**Kick-off: motorised table model of two circling birds**

Primary schools that own our construction kit want a first lesson with a motor and gears. Pupils of eight and over build a gear-driven table model. Two birds with fixed wings circle the same way, the larger passing above the smaller. Pupils count teeth, predict the speed of the slower bird, and check it by eye.

Volume: 20,000 a year.

What it must do:
- The small bird makes about two turns a second and the large one about one.
- Wingspan is at least 40 mm for the small bird and 75 mm for the large one. The birds never touch.
- It runs forward, stops and reverses by hand, without programming. Pupils push the control with up to 10 N.
- It runs 10 hours on a charge, and recharges within 10 hours from the schools' USB micro-B cables.

Limits:
- Height is at most 150 mm. Everything, moving parts included, stays over an area of 160 x 150 mm.
- Mass is at most 120 g. It stands on a desk that slopes 15 degrees.

Fit with the kit: plates are 3 mm thick, with 4 mm holes on a 6 mm grid. Each hole has a counterbore 5 mm across and 0.7 mm deep on both faces.

Use:
- Pupils build it and take it apart by hand, without tools, at least 50 times.
- Electrical parts reach them closed. The energy store can be reached only with a tool.
- Pupils will hold a bird while it runs, or push its tail along its circle with up to 5 N, either way. Nothing may break.
- It is used in dry classrooms, and must pass EN 71-1 and EN 62115.

Processes and suppliers are open.

---

### What the brief asks of the drive

Two turns a second is 120 rpm, far below any small motor's own speed. The large bird needs half of that in the same sense, through gears in plain view.

Running takes little torque: the birds weigh 10 to 15 g each and carry nothing. I estimate a few mN·m, mostly friction and starting. The hard case is a pupil's hand. A 5 N push at the small bird's tail, 40 mm from its axis, is 0.2 N·m.

### Two axes and a stepped idler

| Choice | Option | Result |
|---|---|---|
| Second bird | its own motor | no ratio to count |
| | shaft inside the first bird's | a 6 x 3 mm post cannot pass a 4 mm hole |
| | **second axis, open gears** | chosen |
| Ratio | one gear pair | turns the birds opposite ways |
| | plain idler between 10 and 14 teeth | 1.4 : 1, too fast |
| | **two-gear idler, 10:14 twice** | 1.96 : 1, same sense |
| Joints | screws and nuts | need tools |
| | **two-piece snap rivets** | set by hand |
| Energy | AAA NiMH cells, about 800 mAh | 8 h at 0.1 A |
| | **one 18430 lithium-ion cell, 1,300 mAh** | 13 h |
| Overload | solid drive | teeth break (see below) |
| | **slipping clutch** | chosen |

The axes stand on grid holes. Each open mesh spans one hole by six, so both centre distances are 36.5 mm and two gear sizes serve all four places. Rounded finger teeth reach 5.4 mm into each other. Their backlash, about 2 mm, is harmless here, though the large bird lags at each reversal.

### Keeping the birds apart

The small bird spans 48 mm and sweeps a radius of 40.5 mm. The large one spans 84 mm and sweeps 57 mm. The axes are 51.6 mm apart, so the circles must overlap at two heights. The posts have 6 and 12 holes, and rigid connectors bank the wings by 18 and 24 degrees.

The large bird's low wingtip passes at 95.0 mm, above the small bird's highest point at 87.7 mm. The small bird's tail passes the tall post with 51.6 − 40.5 − 4.2 = 6.9 mm to spare. Play takes some of this. The tall bird's pivot has 0.3 mm of end float over about 13 mm, which is 1.3 degrees of tilt. About 5 mm is left.

### A gearmotor that survives being held

A brushed motor of 8 x 10 x 12 mm runs free at 13,500 rpm. Five meshes of module 0.3 give (30/14) x (27/11)³ x (38/11) = 109 : 1, so 123 rpm at the output. All the compound gears share two 1 mm steel pins, which keeps the case to 36 x 18 x 24 mm with its lugs.

At stall the motor gives 1.1 mN·m x 109 x 60% = 72 mN·m, or about 66 behind its fuse. The rated 15 mN·m covers running with reserve.

Without a clutch, 0.2 N·m at the output wheel's 5.7 mm pitch radius is 35 N on one tooth of the last pinion. Over 3.75 mm of face that is about 110 MPa, more than acetal bears. So the output shaft drives through two spring arms that sit in two of six shallow scallops of the output gear. They slip at about 40 mN·m greased, which is 1.0 N at the small bird's tail. The arms mirror each other, so both directions slip alike.

The shaft runs in the case on a 3 mm journal below and a 5 mm one above. The small bird's horn snaps into it by hand. A peg on the case enters the base and takes the motor's reaction.

### Modules that serve as legs

Gearmotor, switch and battery case are each 24 mm high and carry the base, so it needs no legs. The battery is the heaviest module and lies flat on the table. Two plates of 5 x 12 holes form the base; the battery's lid is riveted to both and ties them together.

The cell lies in two saddles under a foam pad. Two hooks and two screws from below close the case. The rivet holes that face the cell end in blind pockets, so no rivet reaches it.

### Sixty rivets

A split sleeve passes the 4 mm hole as its legs spring in, and its barbs catch the counterbore's ledge. A pin then props the legs. Two grips, 6 and 9 mm, cover 51 and 9 joints. Two further sleeves with a 4.7 mm journal carry the idler and the large bird.

### Switch, wiring and charging

A lever moves 20 degrees each way over three detents. Two wipers reverse the motor, and the middle position cuts both its poles. The bar between the switch's two windows is the stop.

Twin AWG 26 leads run from battery to switch and from switch to motor. Neither crosses a turning joint. A resettable fuse on the motor board holds 0.25 A and trips by 0.5 A; a stalled motor draws 0.6 A. The charger gives 250 mA: 1,300 / 250 = 5.2 h, plus the slow end of the charge.

### Pieces and how they are made

At 20,000 a year, with many shapes repeated, moulding suits every plastic piece. It asks for draft in the deep shells, and for gates sunk in dimples under faces that run or bear.

| Pieces | Material | Process |
|---|---|---|
| Plates, strips, brackets, connectors, yokes, heads, eyes, pulleys | ABS | injection moulding; slides for cross holes and the pulleys' groove |
| Open gears, horn, rivets | acetal | injection moulding |
| Pivot sleeves | PA6 | injection moulding |
| Gearmotor case | clear PC | polished injection moulds |
| Gearmotor gears and shaft | acetal and PA6 | precision injection moulding |
| Switch and battery shells | ABS | injection moulding |
| Switch rotor | acetal | injection moulding, studs heat-staked |
| Wipers | phosphor bronze, silver-plated | stamping |
| Detent leaf | 301 spring steel | stamping |
| Three boards | FR4 | etched and soldered |

Motor, cell, pins, screws, sockets, plugs and foam pad are bought.

### Who assembles what

The factory builds the three modules:
1. Gearmotor: motor and pinion into the frame, frame onto the tub, then pins, output, gears from the lowest up, lid and four screws.
2. Switch: rotor with wipers, leaf, board, back, two screws.
3. Battery: board, cell, plug, lid, two screws.

Pupils rivet the lever on, plug in the leads, and rivet the modules under the base. They put the gears in place, held by two pivots and the horn, build each bird on its post, and rivet the post to its bracket. To change a worn cell, take the battery module off the base, undo its two screws, press in its two hooks and unplug the cell.

### Check against the brief

| Target | Verdict |
|---|---|
| 20,000 a year | not shown yet: 20,000 x 124 = 2.5 million rivet halves a year; mould cavities and cycle times are to be worked out |
| Two turns and one turn a second | met at 3.7 V: 2.06 and 1.05 unloaded, slightly less running |
| Spans of 40 and 75 mm | met: 48 and 84 mm |
| Birds never touch | met while they run freely: about 5 mm left with play taken up; missed by the sum while the large one is pushed: 1.4 N at its tail tilts its post some 11 degrees and drops a wingtip about 8 mm; stiffen that post, then test |
| Height 150 mm | met: 132 mm |
| Area 160 x 150 mm | met: 140 x 128 mm swept |
| Mass 120 g | about 100 g estimated; to be weighed |
| Slope of 15 degrees | to be tested; mass centre about 30 mm up and 13 mm inside the rear edge gives roughly 23 degrees; to stay put it needs friction above tan 15° = 0.27, so add rubber feet if the plastic slips |
| Forward, stop, reverse by hand | met: three detents, 20 degrees apart |
| 10 N on the control | missed by the sum: the stop bar sees about 5 MPa and the lever's rivet hole 20 MPa, but 10 N pressing its tip toward the switch gives about 87 MPa at the next hole, more than ABS bears: thicken or shorten the lever, then test |
| 10 h running | to be tested: 1,300 mAh / 0.1 A = 13 h at the motor's free current, but only 10 h if friction raises the current to 0.13 A, as some 4 mN·m would; beyond that a longer cell is needed |
| 10 h charging | met: 5.2 h plus the final taper |
| Kit's holes and plates | met on all plates and strips; some other pieces have holes with other counterbores or none, which the buyer hasn't agreed to yet |
| Built and taken apart by hand, 50 times | to be tested: a fingernail has only 0.3 mm under a pin's head, and the rivets' life is unknown |
| Electrical parts closed, energy store behind a tool | met: three factory-built modules; two screws hold the battery case |
| Bird held, or pushed with 5 N | to be tested, also that the cut-off, once added, trips while the clutch slips; at the large bird's tail it slips at 40 x 1.96 / 57 = 1.4 N, which puts about 42 MPa on the tall post above its bracket, near ABS's yield, so a stiffer post comes first |
| EN 71-1, EN 62115 | to be tested |

Besides the tall post and the lever, the clutch is a weak spot. If its grease is lost it slips at about 55 mN·m, close to the motor's 66. While it slips greased, the motor draws roughly 0.4 A, between the fuse's holding and tripping currents, so with the fuse alone a bird held for long could warm the motor. The battery's board therefore needs an electronic cut-off, which isn't in the design yet, set at 0.25 A, between the 0.13 A of a stiff drive and the 0.4 A of a slipping clutch. A comparator reads the current across 0.1 ohm, which costs a stiff drive only 13 mV. A slipping clutch draws its 0.4 A only in peaks, as the arms climb out of the scallops every 60 degrees, about 0.1 s apart. So a capacitor holds each peak's signal for 0.2 s, and a transistor opens the circuit once the signal has lasted 0.3 s. The starting current passes: I estimate rotor and birds at 4.5 x 10⁻⁵ kg·m² seen from the output, so 72 mN·m brings them toward 12.9 rad/s with a time constant of 8 ms. The current is below 0.25 A after about 10 ms, so with the hold its signal lasts only 0.21 s. The circuit stays open until the lever returns to stop; the fuse stays behind it. The charger and the fuse are in the design, but such small soldered parts are not drawn on the model's boards. There is no brake: at off, gearbox friction stops the birds.

design.py (build123d, millimetres) builds the pieces and their assembly, and ends with product, the parts list, where each made piece names the folder of its shop programs. Its other words: bodies: what moves as one, the first standing still; joins: how the copies of a body hold; joints: a tree, each at 0 in the pose drawn; holds_by: the pair that keeps a setting, or hand, or load; stops: copies that meet at the end of a range; couples: gears, screws, belts and cables; cables: drawn only; order: each copy with the way it comes from, and how far; show: about six seconds of the product at work; bends: pressed aside as the other moves; yearly: how many are made in a year; spec: the ratings, loads, sizes and flows of such a product; drives: what moves each axis; tools: tool points with their payload. Part 1 of 2:

FILE: design.py
"""Two circling birds: a construction-kit model with a gearmotor, a lever switch and a lithium-ion battery."""
import math

from build123d import *


# The kit's grid, rivet hole and pivot hole
PITCH = 6
T, EDGE = 3, 0.2  # plate thickness, and the blend on its edges
HOLE = 4
CBORE, CBORE_DEPTH = 5, 0.7
WEB = T - CBORE_DEPTH  # from a plate's face to the ledge that a rivet's barb catches
PIVOT_BORE, PIVOT_CBORE = 4.9, 5.9
CROSS = [(PITCH, 0), (0, PITCH), (-PITCH, 0), (0, -PITCH)]
GATE_D, GATE_DEPTH = 3, 0.4  # a dimple keeps a gate's stub under a face that runs or bears

# Rivets: a split sleeve, and a pin that keeps its legs spread
SHORT, LONG = 2 * T, 3 * T  # grips
HEAD_D, HEAD_TOP, NECK_D, NECK = 4.8, 0.9, 3.2, 0.3
SHORT_DIMPLE, LONG_DIMPLE, DIMPLE_FLOOR = 1.9, 1.2, 0.9  # across the dimple in a pin's head
SLEEVE_D, SLEEVE_BORE, PIN_GRIP = 4.02, 2.4, 0.03  # 9 MPa of hoop stress in a strip
BARB_D, BARB_RAMP, GRIP_PLAY, TIP_D = 4.6, 0.22, 0.1, 3.9  # play and ramp take a stack that is up to 0.2 too thick
SLIT, LEG, BARB_ROOM = 1.5, 0.8, 1.1  # a leg's length is a share of the grip
FORK, FORK_GAP, BEAD, BEAD_AT, GROOVE_D = 2.9, 0.8, 0.15, 0.75, 2.8  # the pin's beads click into two grooves of the sleeve
JOURNAL_D, PIVOT_FLANGE, END_FLOAT = 4.7, 5.7, 0.1

# Brackets, eyes, pulleys and horn
BRACKET = 3 * PITCH
LOW_BANK, TALL_BANK = 18, 24
LOW_REACH, TALL_REACH, CONNECTOR_HOLE = 9, 7.5, 7.5  # from the outer corner to the first hole of the upper legs, and of the hanging leg
YOKE_PAD = HEAD_TOP + 0.1  # keeps a tail clear of two rivet heads
EYE_AHEAD = 0.2  # so that an eye clears the wing
EYE_D, PULLEY_D, PULLEY_GROOVE, PULLEY_LIP, HORN_D = 6.4, 20, 0.9, 0.5, 18
STEM_D, KEY_D, KEY_FLATS, KEY_LENGTH, KEY_PLAY = 3.8, 3.3, 2.6, 6.6, 0.04
PRONG, PRONG_GAP, KEY_BARB, KEY_CATCH = 5.4, 1, 0.3, 5.2  # the catch lies so far below the stem's shoulder

# Finger-toothed gears: teeth, tip radius
SMALL, LARGE = (10, 17.7), (14, 24.2)
FINGER, FINGER_W, FINGER_NOSE = 5.1, 3.9, 0.85  # length to the root's curve, width there, radius at the tip
FLANK_ROUND, TIP_ROUND = 1.2, 3.8  # how far flanks and tips draw back toward a face
WINDOW_IN, WINDOW_OUT = 11.6, 15.2
HUB_GATE, RIM_GATE = (5.2, 5.2), (15.6, 0)  # on the underside of small gear and pulley, and of the large gear

# Where the axes stand, and how far each is turned
BASE_COLUMNS, BASE_ROWS, BASE_Z = 12, 5, 24
BASE_TOP = BASE_Z + T
GEAR_LIFT = 0.2
GEAR_Z = BASE_TOP + GEAR_LIFT
LOW_AT, IDLER_AT, TALL_AT = (-21, -15), (-15, 21), (21, 15)
LOW_TURN, IDLER_TURN, TALL_TURN = -33, -4, -64
LOW_POST, TALL_POST = 6, 12  # holes

# Gearmotor: its origin is on the table under the output
CASE_X0, CASE_X1, CASE_W, CASE_R, CASE_WALL = -9, 20.9, 18, 2.5, 1.2
DRAFT = 0.5
DECK_Z, DECK_TOP, LID_Z, ROOF_Z = 9.2, 10.4, 21, 22.6
CASE_LUGS = [(4 * PITCH, PITCH), (4 * PITCH, -PITCH)]
CASE_RIBS, FLOOR_STEP = (3.6, 10.6), 0.1
CASE_PEG, CASE_PEG_D, CASE_GATE = (-PITCH, 0), 3.9, (15, 0)  # the peg enters the base and takes the motor's reaction
CASE_SCREWS = [(x, y * (CASE_W / 2 - CASE_R)) for x in (CASE_X0 + CASE_R, CASE_X1 - CASE_R) for y in (-1, 1)]
SCREW_D, SCREW_HEAD, SCREW_HEAD_H, SCREW_CLEAR, SCREW_PILOT, BOSS_D = 1.7, 3.2, 1.4, 1.9, 1.4, 3.8
LONG_SCREW, SWITCH_SCREW, SHORT_SCREW = 20, 10, 8
CASE_SCREW_Z = BASE_Z - 1.6
MOTOR_X, MOTOR_Z, MOTOR_D, MOTOR_FLATS, MOTOR_L, MOTOR_NOSE, MOTOR_SHAFT = 15.5, 5.4, 10, 8, 12, 0.8, 1
MOTOR_CAP, NOSE_D = 0.9, 4
SEAT_PLAY, SHELF_X, SHELF_W, SHELF_T, SHELF_GAP = 0.02, 14.2, 6.2, 1.1, 0.05  # the shelf that seats the motor's nose
MOTOR_TAGS, TAG_HOLE = [(0, -3.4), (0, 3.4)], 0.9
CAPACITOR_LEGS = [(8.4, -5), (10.4, -5)]
BOARD_T = 1
MOTOR_BOARD_Z = MOTOR_Z - MOTOR_NOSE - BOARD_T
MOTOR_BOARD = [(3.9, 7.3), (3.9, -7.3), (15.2, -7.3), (18.2, -3.4), (18.2, 3.4), (15.2, 7.3)]
LEAD_PADS, LEAD_HEADING, LEAD_Z = [(12.8, -6.15), (11.95, -4.9)], 24, 19.3
WIRE, LEAD_SQUEEZE, LEAD_EXIT_Y, LEAD_EXIT_W = 1.1, 0.2, -2.2, 3.8  # AWG 26, the thickest that a JST ZH contact takes
MODULE, SHIFT, BACKLASH, LONG_TOOTH = 0.3, 0.3, 0.06, 0.2  # the wheels' teeth are 0.2 module longer: contact ratio over 1.25 with all play taken up
MOTOR_TEETH, FIRST_TEETH, PINION_TEETH, WHEEL_TEETH, OUTPUT_TEETH = 14, 30, 11, 27, 38
WHEEL_T, PINION_T, LAST_PINION_T, STAGE_DROP, TOP_GEAR_Z = 1.2, 1.7, 5.7, 1.5, 21.3
AXLE_D, AXLE_L, AXLE_Z, AXLE_SEAT, GEAR_BORE, REAR_AXLE_ANGLE = 1, 14, 9.3, 1.02, 1.06, 162
THRUST_D, THRUST_H, WEB_D = 2.4, 0.15, 5.6  # each gear stands with a thrust boss on the hub below it, and its gate lies in the sunken web
OUTPUT_Z, OUTPUT_T, DRUM_D, DRUM_T = 11, 4, 10.4, 5.5
CLUTCH_R, CLUTCH_DEPTH, CLUTCH_NOTCHES, CLUTCH_SCALLOP, CLUTCH_NOSE = 4.15, 0.25, 6, 2.8, 0.6  # ramps of 17 degrees
CLUTCH_ARM, CLUTCH_TAPER, CLUTCH_SPOKE = 0.75, 0.3, 1.6  # an arm's thickness at the nose, and what it gains toward the spoke
SLIP_TORQUE = 0.04  # N m either way for greased acetal on nylon (friction 0.2), and 0.055 run dry (0.3); 45 MPa in the arms
HUB_D, NECK_JOURNAL, FOOT_JOURNAL, SHAFT_TOP = 5.8, 5, 3, 23.9
JOURNAL_PLAY, DRUM_PLAY, RUNNING = 0.1, 0.06, 0.2  # on the diameter: the shaft in the case, the drum on the shaft, the switch's rotor

# Switch: its origin is the pivot on the front face, z toward the viewer
SWITCH_AT, SWITCH_W, SWITCH_H, SWITCH_WALL, SWITCH_FACE = (27, -21, 12), 18, 24, 1.2, 1.4
FOOT_W, FOOT_H, BAR_W, WINDOW_R, LOBE_R, LOBE_PROUD, SIDE_GAP = 10.4, 1, 5.2, 9, 8.8, 0.2, 9.2
SWITCH_SCREWS, SCREW_RECESS, SIDE_CHAMFER, FOOT_CHAMFER = [(-7.1, -9.1), (7.1, -9.1)], 1.5, 0.6, 0.2
THROW = 20
SWITCH_PEGS, PEG_D = [(-7.1, 10.1), (7.1, 10.1)], 1.6
HOOK_W, HOOK_T, HOOK_BARB, HOOK_PLAY = 3, 1, 0.45, 0.1  # snap hooks of the switch and the battery
SWITCH_CATCH = -3.4
SWITCH_SPLIT, TRAY_BACK, HUMP_BACK, HUMP_H, HUMP_ROOM, EAR_Z = -6.7, -9.2, -12.8, 11.8, 9.5, -12  # the sockets' tails end 0.55 behind the wipers' stakes
ROTOR_R, ROTOR_FRONT, ROTOR_BACK, STUB_D, NOTCH_DEPTH = 7.4, -1.6, -3.7, 1.8, 0.5
STRIP_T = 0.15  # wipers and detent leaf
WIPER_W, WIPER_SLOT, WIPER_FORK, WIPER_ROOT, WIPER_TAIL, WIPER_RISE, WIPER_BEND = 3.2, 1.4, 1.7, 2.2, 0.6, 29, 0.4
WIPER_AT, WIPER_HOLES, WIPER_HOLE, WIPER_PEG = [(-4.2, 4.4), (-4.2, -4.4)], [(0.9, -0.8), (0.9, 0.8)], 1.1, 1
STAKE_D, STAKE_H = 1.8, 0.6
LEAF_L, LEAF_W, LEAF_SLOPE, LEAF_BEND = 15.2, 4.8, 45, 0.6
SWITCH_BOARD = [(-7.6, -5.9), (-5.4, -5.9), (-3.6, -7.6), (-3.6, -9.6), (3.6, -9.6), (3.6, -7.6), (5.4, -5.9), (7.6, -5.9), (7.6, 7.9), (-7.6, 7.9)]
BOARD_RESTS = [(-5.5, 6.4), (5.5, 6.4), (0, -8.4)]
SWITCH_SOCKETS = [(-7.6, 2.35), (-7.6, -2.35)]  # battery, motor

# JST ZH side-entry and top-entry sockets and plugs, 1.5 pitch, and Molex 47346 USB micro-B socket
ZH_PITCH, ZH_W, ZH_L, ZH_H, ZH_PINS, ZH_HOLE, ZH_TAIL = 1.5, 4.5, 6, 3.7, 4.6, 0.7, 2.7
ZH_MOUTH, PLUG_GRIP = (3.5, 3.6, 2.4), 2.6
ZH_TOP, ZH_TOP_PINS = (3.5, 7.5, 4.5), 0.45  # four poles; the pins stand so far off the middle
USB_W, USB_L, USB_H, USB_FLANGE, USB_OVERHANG = 7.5, 5, 2.6, 0.25, 0.7  # the flared mouth hangs over the board's edge
USB_WINDOW, USB_PLUG, USB_RECESS = (7.3, 2.3), (10.8, 8.7), 0.55  # these pass the standard's plug shell, 6.85 x 1.8, and its largest plug body, 10.6 x 8.5

# Battery: its origin is on the table under the middle of the base
PACK_X0, PACK_X1, PACK_Y0, PACK_Y1, PACK_WALL, PACK_CHAMFER, PACK_R = -32.5, 30, -6, 18.5, 1.4, 1.2, 2
PACK_RIM = BASE_Z - WEB
PACK_RIVETS_ABOVE, PACK_RIVETS_BELOW = [(9, 3), (33, 3)], [(-27, 21), (27, 21)]  # the rear pair
SWITCH_RIVETS = [(SWITCH_AT[0] + side * PITCH, SWITCH_AT[1] - EAR_Z) for side in (-1, 1)]
TIE_AT = (9, -9, T)  # the yellow bracket between the gearmotor's lugs
POCKET, POCKET_W, GUARD = 1, 5, 1  # a blind pocket behind each rivet hole, and the wall between it and the cell
CELL_D, CELL_L, CELL_AT, CELL_ROOM = 18.5, 43, (-30.6, 7.65, 10.75), 0.25  # 18430 cell at the largest sleeved diameter of IEC 61960, and the room above it
SADDLES, PAD_L, PAD_W, PAD_T, PAD_SQUEEZE = (-22.6, -3.6), 25, 10, 2, 0.4  # a foam pad presses the cell into two saddles
MOUTH_X, CHARGER_X0, CHARGER_Y0, CHARGER_Y1, CHARGER_Z = 28.2, 12.8, -3.6, 16.8, 5.5  # the sockets' mouths, and the board
CHARGER_X1 = MOUTH_X - USB_OVERHANG
CHARGER_SCREWS, USB_Y, OUTLET_Y, LAMP_Y, CELL_SOCKET_AT = [(15.1, -1), (15.6, 14.4)], 10.6, -0.4, 4.3, (14.75, 5.3)
PACK_SCREW_Z, PACK_HOOK_X, PACK_CATCH, PACK_SKIN, PACK_GATE = 2.6, -19, 16.7, 0.8, (-12, 7.6)

ON_FLOOR = (Align.CENTER, Align.CENTER, Align.MIN)
HANGING = (Align.CENTER, Align.CENTER, Align.MAX)


def polar(radius, angle, about=(0, 0)):
    return about[0] + radius * math.cos(math.radians(angle)), about[1] + radius * math.sin(math.radians(angle))


def centres(teeth, other):
    return MODULE * (teeth + other) / 2


def heading(a, b):
    return math.degrees(math.atan2(b[1] - a[1], b[0] - a[0]))


REAR_AXLE = polar(centres(MOTOR_TEETH, FIRST_TEETH), REAR_AXLE_ANGLE, (MOTOR_X, 0))
LAST_CENTRES, STAGE_CENTRES, REAR_REACH = centres(PINION_TEETH, OUTPUT_TEETH), centres(PINION_TEETH, WHEEL_TEETH), math.hypot(*REAR_AXLE)
FRONT_AXLE = polar(LAST_CENTRES, heading((0, 0), REAR_AXLE) - math.degrees(math.acos((LAST_CENTRES**2 + REAR_REACH**2 - STAGE_CENTRES**2) / (2 * LAST_CENTRES * REAR_REACH))))
STAGE_AXLES = [REAR_AXLE, FRONT_AXLE, REAR_AXLE, FRONT_AXLE]
STAGE_Z = [TOP_GEAR_Z - k * STAGE_DROP for k in range(4)]  # underside of each wheel
SHAFT_END = TOP_GEAR_Z + WHEEL_T - 0.1 - MOTOR_Z
SHELF_Z = MOTOR_Z + MOTOR_L + SHELF_GAP
WIPER_GAP = ROTOR_BACK - SWITCH_SPLIT
LEAF_Y = SWITCH_PEGS[0][1] - BOSS_D / 2


# Features that several pieces share

def rivet_holes(places, bore=HOLE, cbore=CBORE):
    """Holes counterbored on both faces, through a plate whose middle plane passes through the places."""
    with Locations(*places):
        Cylinder(bore / 2, T, mode=Mode.SUBTRACT)
        with Locations((0, 0, (T - CBORE_DEPTH) / 2), (0, 0, (CBORE_DEPTH - T) / 2)):
            Cylinder(cbore / 2, CBORE_DEPTH, mode=Mode.SUBTRACT)


def drafted(outline, z, angle=DRAFT):
    """A level outline raised or sunk to z; it narrows on the way by the draft angle."""
    start = outline.vertices()[0].Z
    way = Vector(0, 0, math.copysign(1, z - start))
    with BuildPart() as prism:
        extrude(outline, abs(z - start), dir=way)
        if angle:
            draft(prism.faces().filter_by(lambda f: abs(f.normal_at().Z) < 0.5), Plane((0, 0, start), z_dir=way), angle)
    return prism.part


def post(places, d, z0, z1, taper=0, mode=Mode.ADD):
    """Round bosses or holes from z0 to z1, d across at z0."""
    radius, height = d / 2, abs(z1 - z0)
    with Locations(*[Pos(x, y, z0) * Rot(180 * (z1 < z0), 0, 0) for x, y in places]):
        if taper:
            Cone(radius, radius - height * math.tan(math.radians(taper)), height, align=ON_FLOOR, mode=mode)
        else:
            Cylinder(radius, height, align=ON_FLOOR, mode=mode)


def gate_dimple(at, z, way):
    """Sinks a gate into the face at z, which looks up (way 1) or down (-1)."""
    post([at], GATE_D, z, z - way * GATE_DEPTH, 30, Mode.SUBTRACT)


def hook(wall, root, catch):
    """A snap hook just inside a wall at y = wall. It runs along z from its root to its catch, and ends in a ramp"""
    face, way = wall - HOOK_PLAY, math.copysign(1, catch - root)
    tip = catch + way * 1.3
    with BuildPart() as arm:
        with BuildSketch(Plane.YZ):
            Polygon((face - HOOK_T - 0.08, root), (face, root), (face, catch), (wall + HOOK_BARB, catch), (wall + HOOK_BARB, catch + way * 0.2), (face - 0.1, tip), (face - HOOK_T + 0.05, tip), align=None)
        extrude(amount=HOOK_W / 2, both=True)
    return arm.part


def grid(columns, rows):
    return [((i - (columns - 1) / 2) * PITCH, (j - (rows - 1) / 2) * PITCH) for i in range(columns) for j in range(rows)]


# Plates and strips

def plate(columns, rows):
    with BuildPart() as part:
        with BuildSketch():
            if rows == 1:
                SlotOverall(columns * PITCH, PITCH)
            else:
                RectangleRounded(columns * PITCH, rows * PITCH, PITCH / 2)
        extrude(amount=T / 2, both=True)
        fillet(part.edges().filter_by(Axis.Z, reverse=True), EDGE)
        rivet_holes(grid(columns, rows))
    return part.part


def make_base_plate():
    return plate(BASE_COLUMNS, BASE_ROWS)


def make_plate_2x3():
    return plate(3, 2)


def make_plate_2x4():
    return plate(4, 2)


def make_plate_2x5():
    return plate(5, 2)


def make_plate_2x6():
    return plate(6, 2)


def make_plate_2x7():
    return plate(7, 2)


def make_strip_1x6():
    return plate(6, 1)


def make_strip_1x12():
    return plate(12, 1)


def make_tail_yoke():
    """Brings a tail to the middle of a body two holes wide."""
    wing_holes, tail_holes = [(0, -PITCH / 2), (0, PITCH / 2)], [(-PITCH, 0), (PITCH, 0)]
    under = -T / 2 - YOKE_PAD
    with BuildPart() as yoke:
        with BuildSketch():
            Polygon(tail_holes[0], wing_holes[0], tail_holes[1], wing_holes[1], align=None)
            offset(amount=PITCH / 2 + 0.3)
            Rectangle(3 * PITCH - 0.1, 3 * PITCH, mode=Mode.INTERSECT)  # clears the connector and the tail's tip
        extrude(amount=T / 2, both=True)
        post(tail_holes, PITCH - 0.2, -T / 2, under)
        rivet_holes(wing_holes)
        post(tail_holes, HOLE, under, T / 2, mode=Mode.SUBTRACT)
        post(tail_holes, BARB_D + 0.1, under + WEB, T / 2, mode=Mode.SUBTRACT)
    return yoke.part


def make_eye():
    with BuildPart() as eye:
        Cylinder(EYE_D / 2, T)
        fillet(eye.edges().filter_by(GeomType.CIRCLE), 0.2)
        rivet_holes([(0, 0)])
    return eye.part


# Brackets

def make_bracket():
    """Five holes in the face, and four lugs behind it. A post fits between the lugs."""
    lugs = [(-PITCH, 0), (PITCH, 0)]
    with BuildPart() as bracket:
        Box(BRACKET, T, BRACKET, align=(Align.CENTER, Align.MAX, Align.MIN))
        for face, way in ((0, 1), (BRACKET, -1)):
            post(lugs, PITCH, face, face + way * WEB)
            post(lugs, HOLE, face, face + way * WEB, mode=Mode.SUBTRACT)
            post(lugs, CBORE, face, face + way * CBORE_DEPTH, mode=Mode.SUBTRACT)
            post(lugs, CBORE - 0.2, face + way * WEB, face + way * (WEB + BARB_ROOM), mode=Mode.SUBTRACT)  # room for a rivet's barb
        rivet_holes([Pos(x, -T / 2, BRACKET / 2 + z) * Rot(90, 0, 0) for x, z in [(0, 0), *CROSS]])
    return bracket.part


def connector(bank, reach):
    """Two legs of two holes; the origin is the outer corner, and one leg hangs straight down."""
    end, mitre = CONNECTOR_HOLE + PITCH, T * math.tan(math.radians(45 - bank / 2))
    tip = polar(reach + PITCH, bank)
    legs = Rot(bank, 0, 0) * Pos(0, reach, -T / 2), Rot(-90, 0, 0) * Pos(0, CONNECTOR_HOLE, T / 2)
    with BuildPart() as angle:
        with BuildSketch(Plane.YZ) as profile:
            Polygon((0, 0), (0, -end), (T, -end), (T, -mitre), polar(T, bank - 90, tip), tip, align=None)
            fillet(profile.vertices().sort_by_distance((0, 0, 0))[0], T)
        extrude(amount=PITCH / 2, both=True)
        with Locations(*[leg * Pos(0, PITCH) for leg in legs]):
            Cylinder(PITCH / 2, T)
        with Locations(*[leg * Pos(0, hole * PITCH) for leg in legs for hole in (0, 1)]):
            Cylinder(HOLE / 2, T, mode=Mode.SUBTRACT)
            with Locations(*[Rot(turn, 0, 0) * Pos(0, 0, T / 2) for turn in (0, 180)]):  # counterbores that taper by half the bank
                Cone(CBORE / 2 - 0.07, CBORE / 2 + 0.08, CBORE_DEPTH, align=HANGING, mode=Mode.SUBTRACT)
    return angle.part


def make_low_connector():
    return connector(LOW_BANK, LOW_REACH)


def make_tall_connector():
    return connector(TALL_BANK, TALL_REACH)


def make_head_bracket():
    """A two-hole strip with an eye lug at one end. Two of them nest about the x axis."""
    end = 1.5 * PITCH
    with BuildPart() as head:
        with BuildSketch():
            with Locations((0, (PITCH / 2 - end) / 2)):
                Rectangle(PITCH, end + PITCH / 2)
            with Locations((0, PITCH / 2)):
                Circle(PITCH / 2)
        extrude(amount=T)
        post(grid(1, 2), HOLE, 0, T, mode=Mode.SUBTRACT)
        post(grid(1, 2), CBORE - 0.2, WEB, T, mode=Mode.SUBTRACT)  # on the outer face only
        with Locations(Pos(EYE_AHEAD, -end, 0) * Rot(-90, 0, 0)):
            Cylinder(PITCH / 2 - 0.02, WEB, align=ON_FLOOR)
            Cylinder(HOLE / 2, WEB, align=ON_FLOOR, mode=Mode.SUBTRACT)
        with BuildSketch(Plane.XZ.offset(end - WEB)):  # room for the barbs
            with Locations((EYE_AHEAD, 0)):
                RectangleRounded(HOLE + 0.2, BARB_D + 0.2, 1.9)
        extrude(amount=-CBORE_DEPTH - 0.1, mode=Mode.SUBTRACT)
    return head.part


# Rivets: the origin is on the face of the first plate, and the shank points to -z

def trim_barbs(across, along, top, tip):
    """Leaves two crescents, which close to the shank's own circle when the legs spring in."""
    with BuildSketch(Plane.XY.offset(tip)) as waste:
        Circle(PITCH)
        SlotOverall(along, across, rotation=90, mode=Mode.SUBTRACT)
    extrude(waste.sketch, top - tip, mode=Mode.SUBTRACT)


def catch_step(grip):
    """The step on which a pulled pin's beads catch, just below the root of the legs."""
    return (LEG - 1) * grip - 0.3


def split_sleeve(collar, grip, pin_grip):
    """The collar's outline runs from the top face down to the shank. The upper groove keeps the pin captive while the legs
    close to pass a hole, and draws the rivet out; the lower one holds the pin home"""
    ledge, tip, step, home = CBORE_DEPTH - GRIP_PLAY - grip, -grip, catch_step(grip), BEAD_AT - pin_grip
    bore, groove = SLEEVE_BORE / 2, GROOVE_D / 2
    with BuildPart() as sleeve:
        with BuildSketch(Plane.XZ):
            Polygon((groove, tip), (groove, home), (bore, home + groove - bore), (bore, step - 1.4), (groove, step - 1), (groove, step), (bore, step),
                    (bore, -0.2), (bore + 0.2, 0), *collar, (SLEEVE_D / 2, collar[-1][1]), (SLEEVE_D / 2, ledge),
                    (BARB_D / 2 + 0.04, ledge - BARB_RAMP), (TIP_D / 2, tip), align=None)
        revolve(axis=Axis.Z)
        with BuildSketch(Plane.YZ):
            with Locations((0, tip)):
                SlotOverall(2 * LEG * grip, SLIT, rotation=90)
        extrude(amount=PITCH, both=True, mode=Mode.SUBTRACT)
        trim_barbs(HOLE, BARB_D, ledge + GRIP_PLAY, tip)
    return sleeve.part


def rivet_pin(grip, dimple):
    """Its solid shank props the sleeve's legs. The forked tip springs in to pass the bore, so that the legs never have to open."""
    shank, seat, bead, tip = SLEEVE_BORE / 2, (SLEEVE_BORE + PIN_GRIP) / 2, BEAD_AT - grip, 0.1 - grip
    with BuildPart() as pin:
        with BuildSketch(Plane.XZ):
            Polygon((0, tip), (shank - 0.15, tip), (shank + BEAD + 0.04, bead - 0.1), (shank + BEAD + 0.04, bead), (shank, bead), (shank, -1.4), (seat, -1.1), (seat, 0),
                    (NECK_D / 2, 0), (NECK_D / 2, NECK), (HEAD_D / 2, NECK), (HEAD_D / 2, HEAD_TOP - 0.1), (HEAD_D / 2 - 0.1, HEAD_TOP),
                    (dimple / 2, HEAD_TOP), (DIMPLE_FLOOR / 2, 0), (0, 0), align=None)
        revolve(axis=Axis.Z)
        with BuildSketch(Plane.YZ):
            with Locations((0, tip)):
                SlotOverall(2 * FORK, FORK_GAP, rotation=90)
        extrude(amount=PITCH, both=True, mode=Mode.SUBTRACT)
        trim_barbs(SLEEVE_BORE, SLEEVE_BORE + 2 * BEAD, bead + 0.1, tip)
    return pin.part


def make_short_sleeve():
    return split_sleeve([(HEAD_D / 2, 0), (HEAD_D / 2, -CBORE_DEPTH)], SHORT, SHORT)


def make_long_sleeve():
    return split_sleeve([(HEAD_D / 2, 0), (HEAD_D / 2, -CBORE_DEPTH)], LONG, LONG)


def make_pivot_sleeve():
    """Its shoulder seats in the base, so that two layers turn freely under its flange; its grooves suit the long pin"""
    under, shoulder = END_FLOAT - CBORE_DEPTH, -(2 * T + GEAR_LIFT + CBORE_DEPTH)
    return split_sleeve([(PIVOT_FLANGE / 2, 0), (PIVOT_FLANGE / 2, under), (JOURNAL_D / 2, under), (JOURNAL_D / 2, shoulder)], LONG + GEAR_LIFT, LONG)


def make_short_pin():
    return rivet_pin(SHORT, SHORT_DIMPLE)


def make_long_pin():
    return rivet_pin(LONG, LONG_DIMPLE)


# The open gear train

def finger_outline(teeth, tip, rounding, z):
    """The gear's outline at height z; rounding runs from 0 in the middle plane toward 1 at a face."""
    end, nose, step = tip - TIP_ROUND * rounding, FINGER_NOSE * (1 - rounding / 2), 360 / teeth
    cheek = Vector(polar(nose, 58, (end - nose, 0)))
    foot = Vector(tip - FINGER - rounding * 0.8, FINGER_W / 2 - FLANK_ROUND * rounding)
    flipped = lambda v: Vector(v.X, -v.Y)
    with BuildSketch(Plane.XY.offset(z)) as outline:
        with BuildLine():
            for k in range(teeth):
                turned = lambda v, more=0: v.rotate(Axis.Z, (k + more) * step)
                point = ThreePointArc(turned(flipped(cheek)), turned(Vector(end, 0)), turned(cheek))
                flank = TangentArc(point @ 1, turned(foot), tangent=point % 1)
                root = TangentArc(flank @ 1, turned(flipped(foot), 1), tangent=flank % 1)
                TangentArc(root @ 1, turned(flipped(cheek), 1), tangent=root % 1)
        make_face()
    return outline.sketch


def finger_gear(teeth, tip, holes, gate, windows=None):
    steps = [math.radians(a) for a in range(-76, 77, 19)]
    sections = [finger_outline(teeth, tip, 1 - math.cos(a), T / 2 * math.sin(a) / math.sin(steps[-1])) for a in steps]
    with BuildPart() as gear:
        loft(sections)
        rivet_holes(holes)
        rivet_holes([(0, 0)], PIVOT_BORE, PIVOT_CBORE)
        post(CROSS[::2], CBORE, T / 2, T / 2 - HEAD_TOP - 0.1, mode=Mode.SUBTRACT)  # these two take a rivet's head
        gate_dimple(gate, -T / 2, -1)
        if windows:
            extrude(windows, T, both=True, mode=Mode.SUBTRACT)
    return gear.part


def make_small_gear():
    return finger_gear(*SMALL, CROSS, HUB_GATE)


def make_large_gear():
    outer = [Vector(2 * PITCH, side * PITCH / 2).rotate(Axis.Z, a) for a in range(0, 360, 90) for side in (-1, 1)]
    with BuildSketch() as windows:
        Circle(WINDOW_OUT)
        Circle(WINDOW_IN, mode=Mode.SUBTRACT)
        Rectangle(2 * PITCH + 0.6, 4 * WINDOW_OUT, mode=Mode.SUBTRACT)
        Rectangle(4 * WINDOW_OUT, 2 * PITCH + 0.6, mode=Mode.SUBTRACT)
        fillet(windows.vertices(), 0.7)
    return finger_gear(*LARGE, [at for at in grid(3, 3) if any(at)] + outer, RIM_GATE, windows.sketch)


def make_pulley():
    edge = T / 2 - PULLEY_LIP
    with BuildPart() as pulley:
        with BuildSketch(Plane.XZ):
            with BuildLine():
                Polyline((PULLEY_D / 2, edge), (PULLEY_D / 2, T / 2), (0, T / 2), (0, -T / 2), (PULLEY_D / 2, -T / 2), (PULLEY_D / 2, -edge))
                ThreePointArc((PULLEY_D / 2, -edge), (PULLEY_D / 2 - PULLEY_GROOVE, 0), (PULLEY_D / 2, edge))
            make_face()
        revolve(axis=Axis.Z)
        rivet_holes(CROSS)
        rivet_holes([(0, 0)], PIVOT_BORE, PIVOT_CBORE)
        post([(0, 0)], PIVOT_CBORE, -T / 2, HEAD_TOP + 0.2 - T / 2, mode=Mode.SUBTRACT)  # clears the pivot's head
        gate_dimple(HUB_GATE, -T / 2, -1)
    return pulley.part


def double_d(d, flats, z):
    with BuildSketch(Plane.XY.offset(z)) as outline:
        Circle(d / 2)
        Rectangle(flats, d + 1, mode=Mode.INTERSECT)
    return outline.sketch


def make_horn():
    """The disc that carries the low bird. Its stem passes through gear and base; two prongs key it and snap into the gearmotor."""
    shoulder = SHAFT_TOP - (GEAR_Z + 1.5 * T)
    key, catch, tip = (KEY_D - KEY_PLAY) / 2, shoulder - KEY_CATCH, shoulder - KEY_LENGTH
    barb = KEY_D / 2 + KEY_BARB
    with BuildPart() as horn:
        with BuildSketch(Plane.XZ):  # the key
            Polygon((0, shoulder), (0, tip), (key - 0.15, tip), (barb, catch - 0.35), (barb, catch - 0.2), (key, catch - 0.02), (key, shoulder), align=None)
        revolve(axis=Axis.Z)
        Box(KEY_FLATS - KEY_PLAY, PITCH, -2 * tip, mode=Mode.INTERSECT)
        with BuildSketch(Plane.YZ):
            with Locations((0, tip)):
                SlotOverall(2 * PRONG, PRONG_GAP, rotation=90)
        extrude(amount=T, both=True, mode=Mode.SUBTRACT)
        post([(0, 0)], STEM_D, -T / 2, shoulder, DRAFT)
        Cylinder(HORN_D / 2, T)
        fillet(horn.edges().filter_by(GeomType.CIRCLE).filter_by(lambda edge: edge.radius > PITCH), 0.3)
        rivet_holes(CROSS)
        post([(0, 0)], 2, T / 2, -T, 1, Mode.SUBTRACT)  # cored out
    return horn.part


# Gearmotor

def case_outline(z, lugs=False, inset=0):
    with BuildSketch(Plane.XY.offset(z)) as outline:
        with Locations(((CASE_X0 + CASE_X1) / 2, 0)):
            RectangleRounded(CASE_X1 - CASE_X0 - 2 * inset, CASE_W - 2 * inset, CASE_R - inset)
        if lugs:
            with Locations(*CASE_LUGS):
                Circle(PITCH / 2)
                Rectangle(PITCH, PITCH, align=(Align.MAX, Align.CENTER))
    return outline.sketch


def case_room(z, boss=BOSS_D):
    with BuildSketch(Plane.XY.offset(z)) as room:
        with Locations(((CASE_X0 + CASE_X1) / 2, 0)):
            Rectangle(CASE_X1 - CASE_X0 - 2 * CASE_WALL, CASE_W - 2 * CASE_WALL)
        with Locations(*CASE_SCREWS):
            RectangleRounded(boss, boss, boss / 2 - 0.01, mode=Mode.SUBTRACT)
        with Locations(*[(x + math.copysign(CASE_R / 2, x), y) for x, y in CASE_SCREWS]):
            Rectangle(CASE_R, boss, mode=Mode.SUBTRACT)
        with Locations(*[(x, y + math.copysign(CASE_R / 2, y)) for x, y in CASE_SCREWS]):
            Rectangle(boss, CASE_R, mode=Mode.SUBTRACT)
    return room.sketch


def make_gearbox_tub():
    with BuildPart() as tub:
        extrude(case_outline(0, lugs=True), T)
        fillet(tub.edges().group_by(Axis.Z)[0], 0.3)
        add(drafted(case_outline(T, inset=FLOOR_STEP), DECK_Z))  # the floor's seam is a step
        add(drafted(case_room(DECK_Z), CASE_WALL), mode=Mode.SUBTRACT)
        with BuildSketch(Plane.XY.offset(CASE_WALL)):  # ribs under the board
            with Locations(*[(x, side * 7) for x in (5.5, 14) for side in (-1, 1)]):
                Rectangle(1, 2)
            with Locations((CASE_X1 - CASE_WALL - 1.2, 0)):
                Rectangle(3, 1)
        extrude(amount=MOTOR_BOARD_Z - CASE_WALL)
        post([(0, 0)], CBORE + 2.2, CASE_WALL, DECK_Z, DRAFT)  # a rivet hole, whose tube locates the frame
        post([(0, 0)], CBORE + 0.1, DECK_Z, WEB, DRAFT, Mode.SUBTRACT)
        post([(0, 0)], HOLE, 0, WEB, mode=Mode.SUBTRACT)
        rivet_holes([(*at, T / 2) for at in CASE_LUGS])
        post(CASE_SCREWS, SCREW_PILOT + 0.15, DECK_Z, CASE_WALL, DRAFT, Mode.SUBTRACT)  # wider in polycarbonate
        gate_dimple(CASE_GATE, 0, -1)
    return tub.part


def shelf_outline(z, end):
    """The motor's shelf in plan, as far as x = end"""
    with BuildSketch(Plane.XY.offset(z)) as outline:
        with Locations((SHELF_X, 0)):
            Rectangle(end - SHELF_X, SHELF_W, align=(Align.MIN, Align.CENTER))
    return outline.sketch


def shelf_window():
    """The deck is open under the shelf, so that the frame needs no side core"""
    return drafted(shelf_outline(DECK_Z, CASE_X1 - CASE_WALL + 0.03), SHELF_Z)


def make_gearbox_frame():
    """Its deck carries the axles and the output's lower bearing. The motor goes in from below: the deck holds its can, and a shelf its nose."""
    cradle = MOTOR_Z + MOTOR_L - 1
    with BuildPart() as frame:
        add(drafted(case_outline(LID_Z), DECK_Z))
        add(drafted(case_room(LID_Z), DECK_TOP), mode=Mode.SUBTRACT)
        with BuildSketch(Plane.XY.offset(DECK_TOP)):  # the motor's cradle
            with Locations((MOTOR_X - 0.2, 0)):
                Rectangle(1.3, CASE_W - CASE_WALL)
        extrude(amount=cradle - DECK_TOP, taper=DRAFT)
        add(Pos(MOTOR_X, 0) * drafted(double_d(MOTOR_D + 0.2, MOTOR_FLATS + 0.2, cradle), DECK_Z), mode=Mode.SUBTRACT)
        extrude(shelf_outline(SHELF_Z, CASE_X1 - CASE_WALL + 0.2), SHELF_T)  # the seat wraps 260 degrees, and is open only toward the gears
        add(shelf_window(), mode=Mode.SUBTRACT)
        post([(MOTOR_X, 0)], NOSE_D + SEAT_PLAY, SHELF_Z, LID_Z, mode=Mode.SUBTRACT)
        with BuildSketch(Plane.XY.offset(DECK_TOP)):  # ribs on the long walls
            with Locations(*[(x, side * (CASE_W / 2 - CASE_WALL - 0.1)) for x in CASE_RIBS for side in (-1, 1)]):
                Rectangle(1.2, 1.2)
        extrude(amount=LID_Z - DECK_TOP, taper=DRAFT)
        with BuildSketch(Plane.XY.offset(DECK_Z)):  # the lead's way through the deck
            with Locations((12.7, -4.9)):
                RectangleRounded(3, 4.4, 1)
        extrude(amount=DECK_TOP - DECK_Z, mode=Mode.SUBTRACT)
        with Locations((CASE_X1 - CASE_WALL / 2, LEAD_EXIT_Y, LEAD_Z - (WIRE - LEAD_SQUEEZE) / 2)):  # and out of the case
            Box(2 * CASE_WALL, LEAD_EXIT_W, T, align=ON_FLOOR, mode=Mode.SUBTRACT)
        post([(0, 0)], CBORE, DECK_Z - 1, OUTPUT_Z - 0.1)
        post([(0, 0)], FOOT_JOURNAL + JOURNAL_PLAY, DECK_Z - 1, OUTPUT_Z, mode=Mode.SUBTRACT)
        post([FRONT_AXLE], 2.6, DECK_TOP, STAGE_Z[3] - LAST_PINION_T - 0.1)
        post([REAR_AXLE], 3.4, DECK_TOP, STAGE_Z[2] - PINION_T - 0.1, 1)
        post([FRONT_AXLE, REAR_AXLE], 2.4, DECK_Z, AXLE_Z - 1.1)  # blind seats, in which the lid traps the axles
        post([FRONT_AXLE, REAR_AXLE], AXLE_SEAT, AXLE_Z, LID_Z, mode=Mode.SUBTRACT)
        for end in (DECK_Z, LID_Z):
            post(CASE_SCREWS, SCREW_CLEAR, end, (DECK_Z + LID_Z) / 2, DRAFT, Mode.SUBTRACT)
    return frame.part


def screw_recesses():
    """The lid's screws lie in recesses that are open to the outside"""
    wide = SCREW_HEAD + 0.2
    with BuildSketch(Plane.XY.offset(CASE_SCREW_Z)) as recesses:
        for x, y in CASE_SCREWS:
            corner = CASE_R if x < 0 else 0
            with Locations((x - corner / 2, y + math.copysign(CASE_R / 2, y))):
                RectangleRounded(wide + corner, wide + CASE_R, wide / 2 - 0.1)
    return recesses.sketch


def make_gearbox_lid():
    with BuildPart() as lid:
        extrude(case_outline(LID_Z, lugs=True), BASE_Z - LID_Z)
        extrude(case_room(LID_Z, SCREW_HEAD + 2.2), ROOF_Z - LID_Z, mode=Mode.SUBTRACT)
        post([CASE_PEG], CASE_PEG_D, BASE_Z, BASE_Z + WEB)
        chamfer(lid.edges().group_by(Axis.Z)[-1], 0.3)
        post([CASE_PEG], CASE_PEG_D / 2, BASE_Z + WEB, BASE_Z, DRAFT, Mode.SUBTRACT)
        post([polar(1.3, heading(REAR_AXLE, FRONT_AXLE), FRONT_AXLE)], 1.3, ROOF_Z, STAGE_Z[1] + WHEEL_T + 0.1)  # holds down the gears on the front axle
        with Locations((CASE_X1 - CASE_WALL / 2, LEAD_EXIT_Y, LID_Z)):  # grips the lead
            Box(CASE_WALL, LEAD_EXIT_W - 0.3, LID_Z - LEAD_Z - (WIRE - LEAD_SQUEEZE) / 2, align=HANGING)
        rivet_holes([(*at, BASE_Z - T / 2) for at in CASE_LUGS])
        post([(0, 0)], NECK_JOURNAL + JOURNAL_PLAY, ROOF_Z, BASE_Z, mode=Mode.SUBTRACT)
        post([FRONT_AXLE, REAR_AXLE], AXLE_SEAT, ROOF_Z, AXLE_Z + AXLE_L + 0.04, mode=Mode.SUBTRACT)
        post(CASE_SCREWS, SCREW_CLEAR, LID_Z, BASE_Z, mode=Mode.SUBTRACT)
        extrude(screw_recesses(), BASE_Z - CASE_SCREW_Z, mode=Mode.SUBTRACT)
    return lid.part


def spur_outline(teeth, shift, z=0):
    """Involute teeth of 20 degrees, the first on the x axis. Wheels, which are shifted in, have long tips, and pinions deep roots."""
    pitch, angle = MODULE * teeth / 2, math.radians(20)
    base, tip, root = pitch * math.cos(angle), pitch + MODULE * (1 + shift + LONG_TOOTH * (shift < 0)), pitch - MODULE * (1.25 - shift + LONG_TOOTH * (shift > 0))
    thickness = MODULE * (math.pi / 2 + 2 * shift * math.tan(angle)) - BACKLASH / 2
    involute = lambda a: math.tan(a) - a
    half = lambda r: math.degrees(thickness / (2 * pitch) + involute(angle) - involute(math.acos(min(base / r, 1))))
    radii, step = (root, base, (base + tip) / 2, tip), 360 / teeth
    with BuildSketch(Plane.XY.offset(z)) as outline:
        with BuildLine():
            for k in range(teeth):
                rising, falling = ([polar(r, k * step + side * half(r)) for r in radii] for side in (-1, 1))
                ThreePointArc(*rising[1:])
                Line(rising[-1], falling[-1])
                ThreePointArc(*falling[:0:-1])
                Polyline(falling[1], falling[0], *[polar(r, (k + 1) * step - half(r)) for r in (root, base)])
        make_face()
    return outline.sketch


def compound_gear(teeth, pinion_length):
    """The origin is on the wheel's underside; the pinion hangs below it."""
    with BuildPart() as gear:
        extrude(spur_outline(teeth, -SHIFT), WHEEL_T, dir=(0, 0, 1))
        extrude(spur_outline(PINION_TEETH, SHIFT), pinion_length - THRUST_H, dir=(0, 0, -1))
        post([(0, 0)], THRUST_D, 0, -pinion_length)
        with BuildSketch(Plane.XY.offset(WHEEL_T)):
            Circle(WEB_D / 2)
            Circle(THRUST_D / 2, mode=Mode.SUBTRACT)
        extrude(amount=-GATE_DEPTH, mode=Mode.SUBTRACT)
        post([(0, 0)], GEAR_BORE, -pinion_length, WHEEL_T, mode=Mode.SUBTRACT)
    return gear.part


def make_motor_pinion():
    with BuildPart() as pinion:
        extrude(spur_outline(MOTOR_TEETH, SHIFT), PINION_T, dir=(0, 0, 1))
        post([(0, 0)], MOTOR_SHAFT - 0.02, 0, PINION_T, mode=Mode.SUBTRACT)
    return pinion.part


def make_first_gear():
    return compound_gear(FIRST_TEETH, PINION_T)


def make_middle_gear():
    return compound_gear(WHEEL_TEETH, PINION_T)


def make_last_gear():
    return compound_gear(WHEEL_TEETH, LAST_PINION_T)


def make_output_gear():
    """A greased cup with shallow scallops inside: the drum of the overload clutch."""
    with BuildPart() as gear:
        extrude(spur_outline(OUTPUT_TEETH, -SHIFT), OUTPUT_T, dir=(0, 0, 1))
        post([(0, 0)], DRUM_D, OUTPUT_T, DRUM_T)
        with BuildSketch(Plane.XY.offset(1)):
            Circle(CLUTCH_R)
            with PolarLocations(CLUTCH_R + CLUTCH_DEPTH - CLUTCH_SCALLOP, CLUTCH_NOTCHES):
                Circle(CLUTCH_SCALLOP)
        extrude(amount=DRUM_T - 1, mode=Mode.SUBTRACT)
        post([(0, 0)], FOOT_JOURNAL + DRUM_PLAY, 0, 1, mode=Mode.SUBTRACT)
    return gear.part


def make_output_shaft():
    """Two mirrored, tapered arms sit in the drum's scallops, and slip alike either way when a bird is held"""
    floor, shoulder, top = 1.1, ROOF_Z - 0.1 - OUTPUT_Z, SHAFT_TOP - OUTPUT_Z
    outer, socket = CLUTCH_R - 0.1, KEY_LENGTH + 0.2
    with BuildPart() as shaft:
        with BuildSketch(Plane.XY.offset(floor)) as spring:
            Circle(outer)
            with Locations((0, -CLUTCH_TAPER)):
                Circle(outer - CLUTCH_ARM, mode=Mode.SUBTRACT)
            Rectangle(3 * outer, 2 * outer, align=(Align.CENTER, Align.MAX), mode=Mode.SUBTRACT)
            Circle(FOOT_JOURNAL / 2 + 0.2)
            Rectangle(CLUTCH_SPOKE, outer - CLUTCH_ARM, align=(Align.CENTER, Align.MIN))
            fillet(spring.vertices().filter_by(lambda v: v.Y > 1), 0.4)
            with PolarLocations(CLUTCH_R + CLUTCH_DEPTH - CLUTCH_NOSE, 2):
                Circle(CLUTCH_NOSE)
        extrude(amount=DRUM_T - floor)
        post([(0, 0)], FOOT_JOURNAL, floor, DECK_Z - 0.8 - OUTPUT_Z)
        chamfer(shaft.edges().group_by(Axis.Z)[0], 0.3)
        post([(0, 0)], NECK_JOURNAL, DRUM_T, top)
        post([(0, 0)], HUB_D, DRUM_T + 0.3, shoulder)
        extrude(double_d(KEY_D, KEY_FLATS, top), -socket, mode=Mode.SUBTRACT)
        with Locations((0, 0, top - KEY_CATCH + HOOK_PLAY)):  # windows for the horn's barbs
            Box(KEY_FLATS, HUB_D + 1, socket - KEY_CATCH + HOOK_PLAY, align=HANGING, mode=Mode.SUBTRACT)
    return shaft.part


def make_motor_board():
    with BuildPart() as board:
        with BuildSketch():
            Polygon(*MOTOR_BOARD, align=None)
            with Locations(*[(MOTOR_X + x, y) for x, y in MOTOR_TAGS]):
                Circle(TAG_HOLE / 2, mode=Mode.SUBTRACT)
            with Locations(*LEAD_PADS, *CAPACITOR_LEGS):
                Circle(ZH_HOLE / 2, mode=Mode.SUBTRACT)
        extrude(amount=BOARD_T)
    return board.part


def make_motor_can():
    """M10 brushed motor, 8 x 10 x 12; the origin is on its end cap."""
    with BuildPart() as can:
        extrude(double_d(MOTOR_D, MOTOR_FLATS, MOTOR_CAP), MOTOR_L - MOTOR_CAP)
        fillet(can.edges().group_by(Axis.Z)[-1], 0.3)
        extrude(double_d(MOTOR_D - 0.3, MOTOR_FLATS - 0.3, 0), MOTOR_CAP)
        with Locations(*[(0, side * MOTOR_D / 2, z) for side in (-1, 1) for z in (MOTOR_CAP, MOTOR_L - 0.7)]):  # stakes for the end cap and the magnets
            Box(0.9, 0.3, 1, mode=Mode.SUBTRACT)
        post([(0, 0)], NOSE_D, -MOTOR_NOSE, MOTOR_L + MOTOR_NOSE)
        chamfer(can.edges().group_by(Axis.Z)[-1], 0.15)
        post(MOTOR_TAGS, 0.8, 0, -MOTOR_NOSE - BOARD_T - 0.8)
        post([(0, 0)], MOTOR_SHAFT + 0.06, 0, MOTOR_L + MOTOR_NOSE, mode=Mode.SUBTRACT)
    return can.part


def make_motor_shaft():
    with BuildPart() as shaft:
        post([(0, 0)], MOTOR_SHAFT, 0.05, SHAFT_END)
        chamfer(shaft.edges().group_by(Axis.Z)[-1], 0.1)
        with BuildSketch(Plane.XY.offset(SHAFT_END - PINION_T)):  # straight knurl
            with PolarLocations(MOTOR_SHAFT / 2 - 0.035, 8):
                Rectangle(0.1, 0.1, rotation=45)
        extrude(amount=PINION_T - 0.3)
    return shaft.part


def make_axle():
    with BuildPart() as axle:
        Cylinder(AXLE_D / 2, AXLE_L, align=ON_FLOOR)
        chamfer(axle.edges().filter_by(GeomType.CIRCLE), 0.1)
    return axle.part


def make_screw(length):
    """Pan-head thread-forming screw with a cross recess."""
    with BuildPart() as screw:
        with BuildSketch(Plane.XZ):
            Polygon((0, -length), (0.15, -length), (SCREW_D / 2, 0.8 * SCREW_D - length), (SCREW_D / 2, 0), (SCREW_HEAD / 2, 0), (SCREW_HEAD / 2, SCREW_HEAD_H), (0, SCREW_HEAD_H), align=None)
        revolve(axis=Axis.Z)
        fillet(screw.edges().filter_by(GeomType.CIRCLE).group_by(Axis.Z)[-1], 0.55)
        with BuildSketch(Plane.XY.offset(SCREW_HEAD_H)):
            Rectangle(1.9, 0.45)
            Rectangle(0.45, 1.9)
        extrude(amount=-0.9, mode=Mode.SUBTRACT)
    return screw.part


# Switch

def switch_outline(z):
    with BuildSketch(Plane.XY.offset(z)) as outline:
        with Locations((0, FOOT_H / 2)):
            RectangleRounded(SWITCH_W, SWITCH_H - FOOT_H, 0.4)
        Rectangle(FOOT_W, SWITCH_H)
    return outline.sketch


def switch_room(z):
    """Inside both shells: what the walls, the screw bosses and the peg bosses leave."""
    with BuildSketch(Plane.XY.offset(z)) as room:
        Rectangle(SWITCH_W - 2 * SWITCH_WALL, SWITCH_H - 2 * SWITCH_WALL)
        with Locations(*[(x + math.copysign(1, x), y - 1) for x, y in SWITCH_SCREWS]):
            RectangleRounded(8, 8, 2.8, mode=Mode.SUBTRACT)
        with Locations(*[(x + math.copysign(1, x), y + 1) for x, y in SWITCH_PEGS]):
            RectangleRounded(BOSS_D + 2, BOSS_D + 2, BOSS_D / 2, mode=Mode.SUBTRACT)
    return room.sketch


def switch_windows():
    with BuildSketch() as windows:
        Circle(WINDOW_R)
        Rectangle(BAR_W, 3 * WINDOW_R, mode=Mode.SUBTRACT)
        fillet(windows.vertices().filter_by(lambda v: abs(v.Y) > 1), 1.7)
    return windows.sketch

def make_switch_front():
    with BuildPart() as front:
        add(drafted(switch_outline(SWITCH_SPLIT), 0))
        with Locations(*[Pos(side * SWITCH_W / 2, 0) * Rot(0, 45, 0) for side in (-1, 1)]):  # chamfers down both sides of the face
            Box(SIDE_CHAMFER * math.sqrt(2), 2 * SWITCH_H, SIDE_CHAMFER * math.sqrt(2), mode=Mode.SUBTRACT)
        chamfer(front.edges().group_by(Axis.Z)[-1].sort_by(Axis.Y)[0], FOOT_CHAMFER)
        add(drafted(switch_room(SWITCH_SPLIT), -SWITCH_FACE), mode=Mode.SUBTRACT)
        extrude(switch_windows(), -SWITCH_FACE, mode=Mode.SUBTRACT)
        post([(0, 0)], 2 * WINDOW_R + 0.12, SWITCH_SPLIT, -SWITCH_FACE, DRAFT, Mode.SUBTRACT)  # room for the lobes
        with BuildSketch():  # the sides are open, so that the lobes go in from behind
            Rectangle(SWITCH_W + 2, SIDE_GAP + 0.2)
            Rectangle(2 * PITCH, 3 * WINDOW_R, mode=Mode.SUBTRACT)
        extrude(amount=SWITCH_SPLIT, taper=DRAFT, mode=Mode.SUBTRACT)
        with BuildSketch():
            with Locations(*[(x + math.copysign(1, x), y - 1) for x, y in SWITCH_SCREWS]):
                RectangleRounded(BOSS_D + 2, BOSS_D + 2, 1.4)
        extrude(amount=-SCREW_RECESS, mode=Mode.SUBTRACT)
        with BuildSketch(Plane.XY.offset(-SWITCH_FACE)):  # ribs that hold the board down
            with Locations((-7.5, 7.3), (7.5, 7.3)):
                Rectangle(1.6, 1.2)
            with Locations((0, -9.5)):
                Rectangle(1.2, 3.2)
        extrude(amount=SWITCH_SPLIT + SWITCH_FACE, taper=DRAFT)
        post([(0, 0)], STUB_D + RUNNING, 0, -SWITCH_FACE, mode=Mode.SUBTRACT)
        post(SWITCH_SCREWS, SCREW_CLEAR + 0.1, SWITCH_SPLIT, 0, DRAFT, Mode.SUBTRACT)
        post(SWITCH_PEGS, PEG_D + 0.15, SWITCH_SPLIT, -SWITCH_FACE, DRAFT, Mode.SUBTRACT)
        with Locations((0, (SWITCH_H - SWITCH_WALL) / 2, SWITCH_CATCH - HOOK_PLAY)):  # window for the back's hook
            Box(HOOK_W + 0.6, SWITCH_WALL + 0.4, 1.6, align=ON_FLOOR, mode=Mode.SUBTRACT)
    return front.part


def make_switch_back():
    """A tray for the board, a hump over its sockets, two ears that lie under the battery's lid, and a hook that holds the top shut"""
    seat, ears = SWITCH_SPLIT - BOARD_T, [Pos(side * PITCH, SWITCH_H / 2 - WEB, EAR_Z) * Rot(-90, 0, 0) for side in (-1, 1)]
    with BuildSketch(Plane.XY.offset(SWITCH_SPLIT)) as hump_room:
        Rectangle(SWITCH_W - 2 * SWITCH_WALL, HUMP_ROOM)
    with BuildPart() as back:
        with BuildSketch(Plane.XY.offset(TRAY_BACK)):
            with Locations(*[(side * PITCH, (SWITCH_H - T) / 2 - WEB) for side in (-1, 1)]):
                Rectangle(PITCH - 0.1, T)
        extrude(amount=EAR_Z - PITCH / 2 - TRAY_BACK, taper=DRAFT)
        fillet(back.edges().group_by(Axis.Z)[0].filter_by(Axis.Y), PITCH / 2 - 0.3)
        add(drafted(switch_outline(SWITCH_SPLIT), TRAY_BACK))
        with BuildSketch(Plane.XY.offset(TRAY_BACK)):
            Rectangle(SWITCH_W - 0.1, HUMP_H)
            with Locations(*SWITCH_SCREWS):
                Circle(BOSS_D / 2 - 0.2)
        extrude(amount=HUMP_BACK - TRAY_BACK, taper=DRAFT)
        add(drafted(switch_room(SWITCH_SPLIT), TRAY_BACK + SWITCH_WALL), mode=Mode.SUBTRACT)
        add(drafted(hump_room.sketch, HUMP_BACK + SWITCH_WALL), mode=Mode.SUBTRACT)
        with BuildSketch(Plane.XY.offset(SWITCH_SPLIT)):  # tongues close the sides behind the lobes
            with Locations(*[(side * (SWITCH_W - SWITCH_WALL - 0.05) / 2, 0) for side in (-1, 1)]):
                Rectangle(SWITCH_WALL - 0.05, SIDE_GAP - 0.2)
        extrude(amount=-SWITCH_SPLIT - T, taper=DRAFT)
        with Locations((-SWITCH_W / 2, 0, seat - ZH_H / 2)):  # window for the two plugs
            Box(2 * SWITCH_WALL + 0.2, HUMP_ROOM - 0.2, ZH_MOUTH[2] + 0.6, mode=Mode.SUBTRACT)
        with Locations((0, SWITCH_H / 2, TRAY_BACK + SWITCH_WALL)):  # the wall gives way to the hook
            Box(HOOK_W + 2, 2 * SWITCH_WALL + 0.4, T, align=ON_FLOOR, mode=Mode.SUBTRACT)
        add(hook(SWITCH_H / 2 - SWITCH_WALL, TRAY_BACK + SWITCH_WALL, SWITCH_CATCH))
        post([(2.5, 0)], 1.8, HUMP_BACK + SWITCH_WALL, seat, DRAFT)  # the board rests on these
        post(BOARD_RESTS, 1.6, TRAY_BACK + SWITCH_WALL, seat)
        post(SWITCH_PEGS, PEG_D, SWITCH_SPLIT, SWITCH_SPLIT + 2.5)
        post(SWITCH_PEGS, PEG_D, SWITCH_SPLIT + 2.5, SWITCH_SPLIT + T, 30)
        post(SWITCH_SCREWS, SCREW_PILOT, SWITCH_SPLIT, HUMP_BACK + 0.8, DRAFT, Mode.SUBTRACT)
        with Locations(*ears):
            Cylinder(HOLE / 2, T, align=HANGING, mode=Mode.SUBTRACT)
    return back.part


def make_switch_rotor(staked=True):
    """Two lobes stand through the windows and take the lever's rivets; the bar between the windows is their stop."""
    holes, lobe_back = [(-PITCH, 0), (PITCH, 0)], LOBE_PROUD - WEB
    with BuildSketch(Plane.XY.offset(lobe_back)) as lobes:
        Circle(LOBE_R)
        for turn in (-THROW, 0, THROW):
            Rectangle(BAR_W + 0.08, 3 * LOBE_R, rotation=turn, mode=Mode.SUBTRACT)
        fillet(lobes.vertices().filter_by(lambda v: abs(v.Y) > 1), 1.6)
    with BuildPart() as rotor:
        with BuildSketch(Plane.XY.offset(ROTOR_BACK)):
            Circle(ROTOR_R)
            with Locations(*[polar(ROTOR_R - NOTCH_DEPTH + LEAF_BEND + STRIP_T + 0.25, 90 + a) for a in (-THROW, 0, THROW)]):
                Circle(LEAF_BEND + STRIP_T + 0.25, mode=Mode.SUBTRACT)
        extrude(amount=ROTOR_FRONT - ROTOR_BACK)
        extrude(lobes.sketch, WEB)
        post(holes, HOLE, LOBE_PROUD, lobe_back, mode=Mode.SUBTRACT)
        post(holes, CBORE - 0.2, lobe_back, ROTOR_BACK, mode=Mode.SUBTRACT)
        post([(0, 0)], 3.4, -SWITCH_FACE, SWITCH_SPLIT + RUNNING)
        post([(0, 0)], STUB_D, 0, SWITCH_SPLIT - BOARD_T - 0.5)
        chamfer(rotor.edges().group_by(Axis.Z)[0], 0.3)
        studs, wiper = [(x + u, y + v) for x, y in WIPER_AT for u, v in WIPER_HOLES], ROTOR_BACK - STRIP_T  # heat-staked over the wipers
        post(studs, WIPER_PEG, ROTOR_BACK, wiper)
        d = STAKE_D if staked else WIPER_PEG
        post(studs, d, wiper, wiper - STAKE_H * (STAKE_D / d) ** 2)
    return rotor.part


def wiper_line():
    """The middle of the strip: root, rising finger, and a tail turned down behind the contact."""
    rise, bend = math.radians(WIPER_RISE), WIPER_BEND + STRIP_T / 2
    high = WIPER_GAP - STRIP_T + bend * (1 / math.cos(rise) - 1)
    contact = (WIPER_ROOT + high / math.tan(rise), STRIP_T / 2 + high)
    return [(0, STRIP_T / 2), (WIPER_ROOT, STRIP_T / 2), contact, polar(WIPER_TAIL, -WIPER_RISE, contact)]


def make_wiper():
    """Two fingers bridge a motor track and a supply pad"""
    with BuildPart() as wiper:
        with BuildSketch(Plane.XZ):
            with BuildLine():
                FilletPolyline(*wiper_line(), radius=WIPER_BEND + STRIP_T / 2)
            trace(line_width=STRIP_T)
        extrude(amount=WIPER_W / 2, both=True)
        with BuildSketch():
            with Locations((WIPER_FORK + PITCH, 0)):
                SlotOverall(2 * PITCH, WIPER_SLOT)
            with Locations(*WIPER_HOLES):
                Circle(WIPER_HOLE / 2)
        extrude(amount=T, mode=Mode.SUBTRACT)
    return wiper.part


def leaf_line():
    """The middle of the strip: two flat arms and a V that reaches the floor of a notch."""
    slope, bend = math.radians(LEAF_SLOPE), LEAF_BEND + STRIP_T / 2
    deep = LEAF_Y - (ROTOR_R - NOTCH_DEPTH) - STRIP_T + bend * (1 / math.cos(slope) - 1)
    wide = deep / math.tan(slope)
    return [(-LEAF_L / 2, STRIP_T / 2), (-wide, STRIP_T / 2), (0, STRIP_T / 2 + deep), (wide, STRIP_T / 2), (LEAF_L / 2, STRIP_T / 2)]


def make_detent_leaf():
    """Its ends bear on the peg bosses"""
    with BuildPart() as leaf:
        with BuildSketch(Plane.XZ):
            with BuildLine():
                FilletPolyline(*leaf_line(), radius=LEAF_BEND + STRIP_T / 2)
            trace(line_width=STRIP_T)
        extrude(amount=LEAF_W / 2, both=True)
    return leaf.part


def socket_pins(at):
    """Where the two pins of a socket enter its board."""
    return [tuple((at * Pos(-ZH_PINS, side * ZH_PITCH / 2)).position)[:2] for side in (-1, 1)]


SWITCH_SOCKET_PLACES = [Pos(*at) * Rot(0, 180, 0) for at in SWITCH_SOCKETS]
OUTLET_PLACE = Pos(MOUTH_X, OUTLET_Y, BOARD_T)
CELL_POLES = [(k - 1.5) * ZH_PITCH for k in range(4)]  # minus, plus, and the thermistor's two
CELL_PINS = [(CELL_SOCKET_AT[0] + ZH_TOP_PINS, CELL_SOCKET_AT[1] + y) for y in CELL_POLES]


def make_switch_board():
    with BuildPart() as board:
        with BuildSketch():
            Polygon(*SWITCH_BOARD, align=None)
            Circle((STUB_D + RUNNING) / 2, mode=Mode.SUBTRACT)
            with Locations(*[pin for at in SWITCH_SOCKET_PLACES for pin in socket_pins(at)]):
                Circle(ZH_HOLE / 2, mode=Mode.SUBTRACT)
        extrude(amount=BOARD_T)
    return board.part


def make_socket():
    """JST S2B-ZR; the origin is on the board under its mouth, which faces +x."""
    with BuildPart() as socket:
        Box(ZH_L, ZH_W, ZH_H, align=(Align.MAX, Align.CENTER, Align.MIN))
        with Locations((0, 0, ZH_H / 2)):
            Box(*ZH_MOUTH, align=(Align.MAX, Align.CENTER, Align.CENTER), mode=Mode.SUBTRACT)
            Box(ZH_MOUTH[0], 1, ZH_H, align=(Align.MAX, Align.CENTER, Align.MIN), mode=Mode.SUBTRACT)  # keyway
        post(socket_pins(Pos()), ZH_HOLE - 0.1, 0, -ZH_TAIL)
    return socket.part


def make_plug():
    """JST ZHR-2, with the origin of its socket."""
    with BuildPart() as plug:
        with Locations((0, 0, ZH_H / 2)):
            Box(ZH_MOUTH[0], ZH_MOUTH[1] + 0.04, ZH_MOUTH[2], align=(Align.MAX, Align.CENTER, Align.CENTER))
            Box(ZH_MOUTH[0], 0.9, ZH_H / 2 - 0.4, align=(Align.MAX, Align.CENTER, Align.MIN))  # key
            Box(PLUG_GRIP, ZH_W - 0.3, ZH_MOUTH[2], align=(Align.MIN, Align.CENTER, Align.CENTER))
    return plug.part
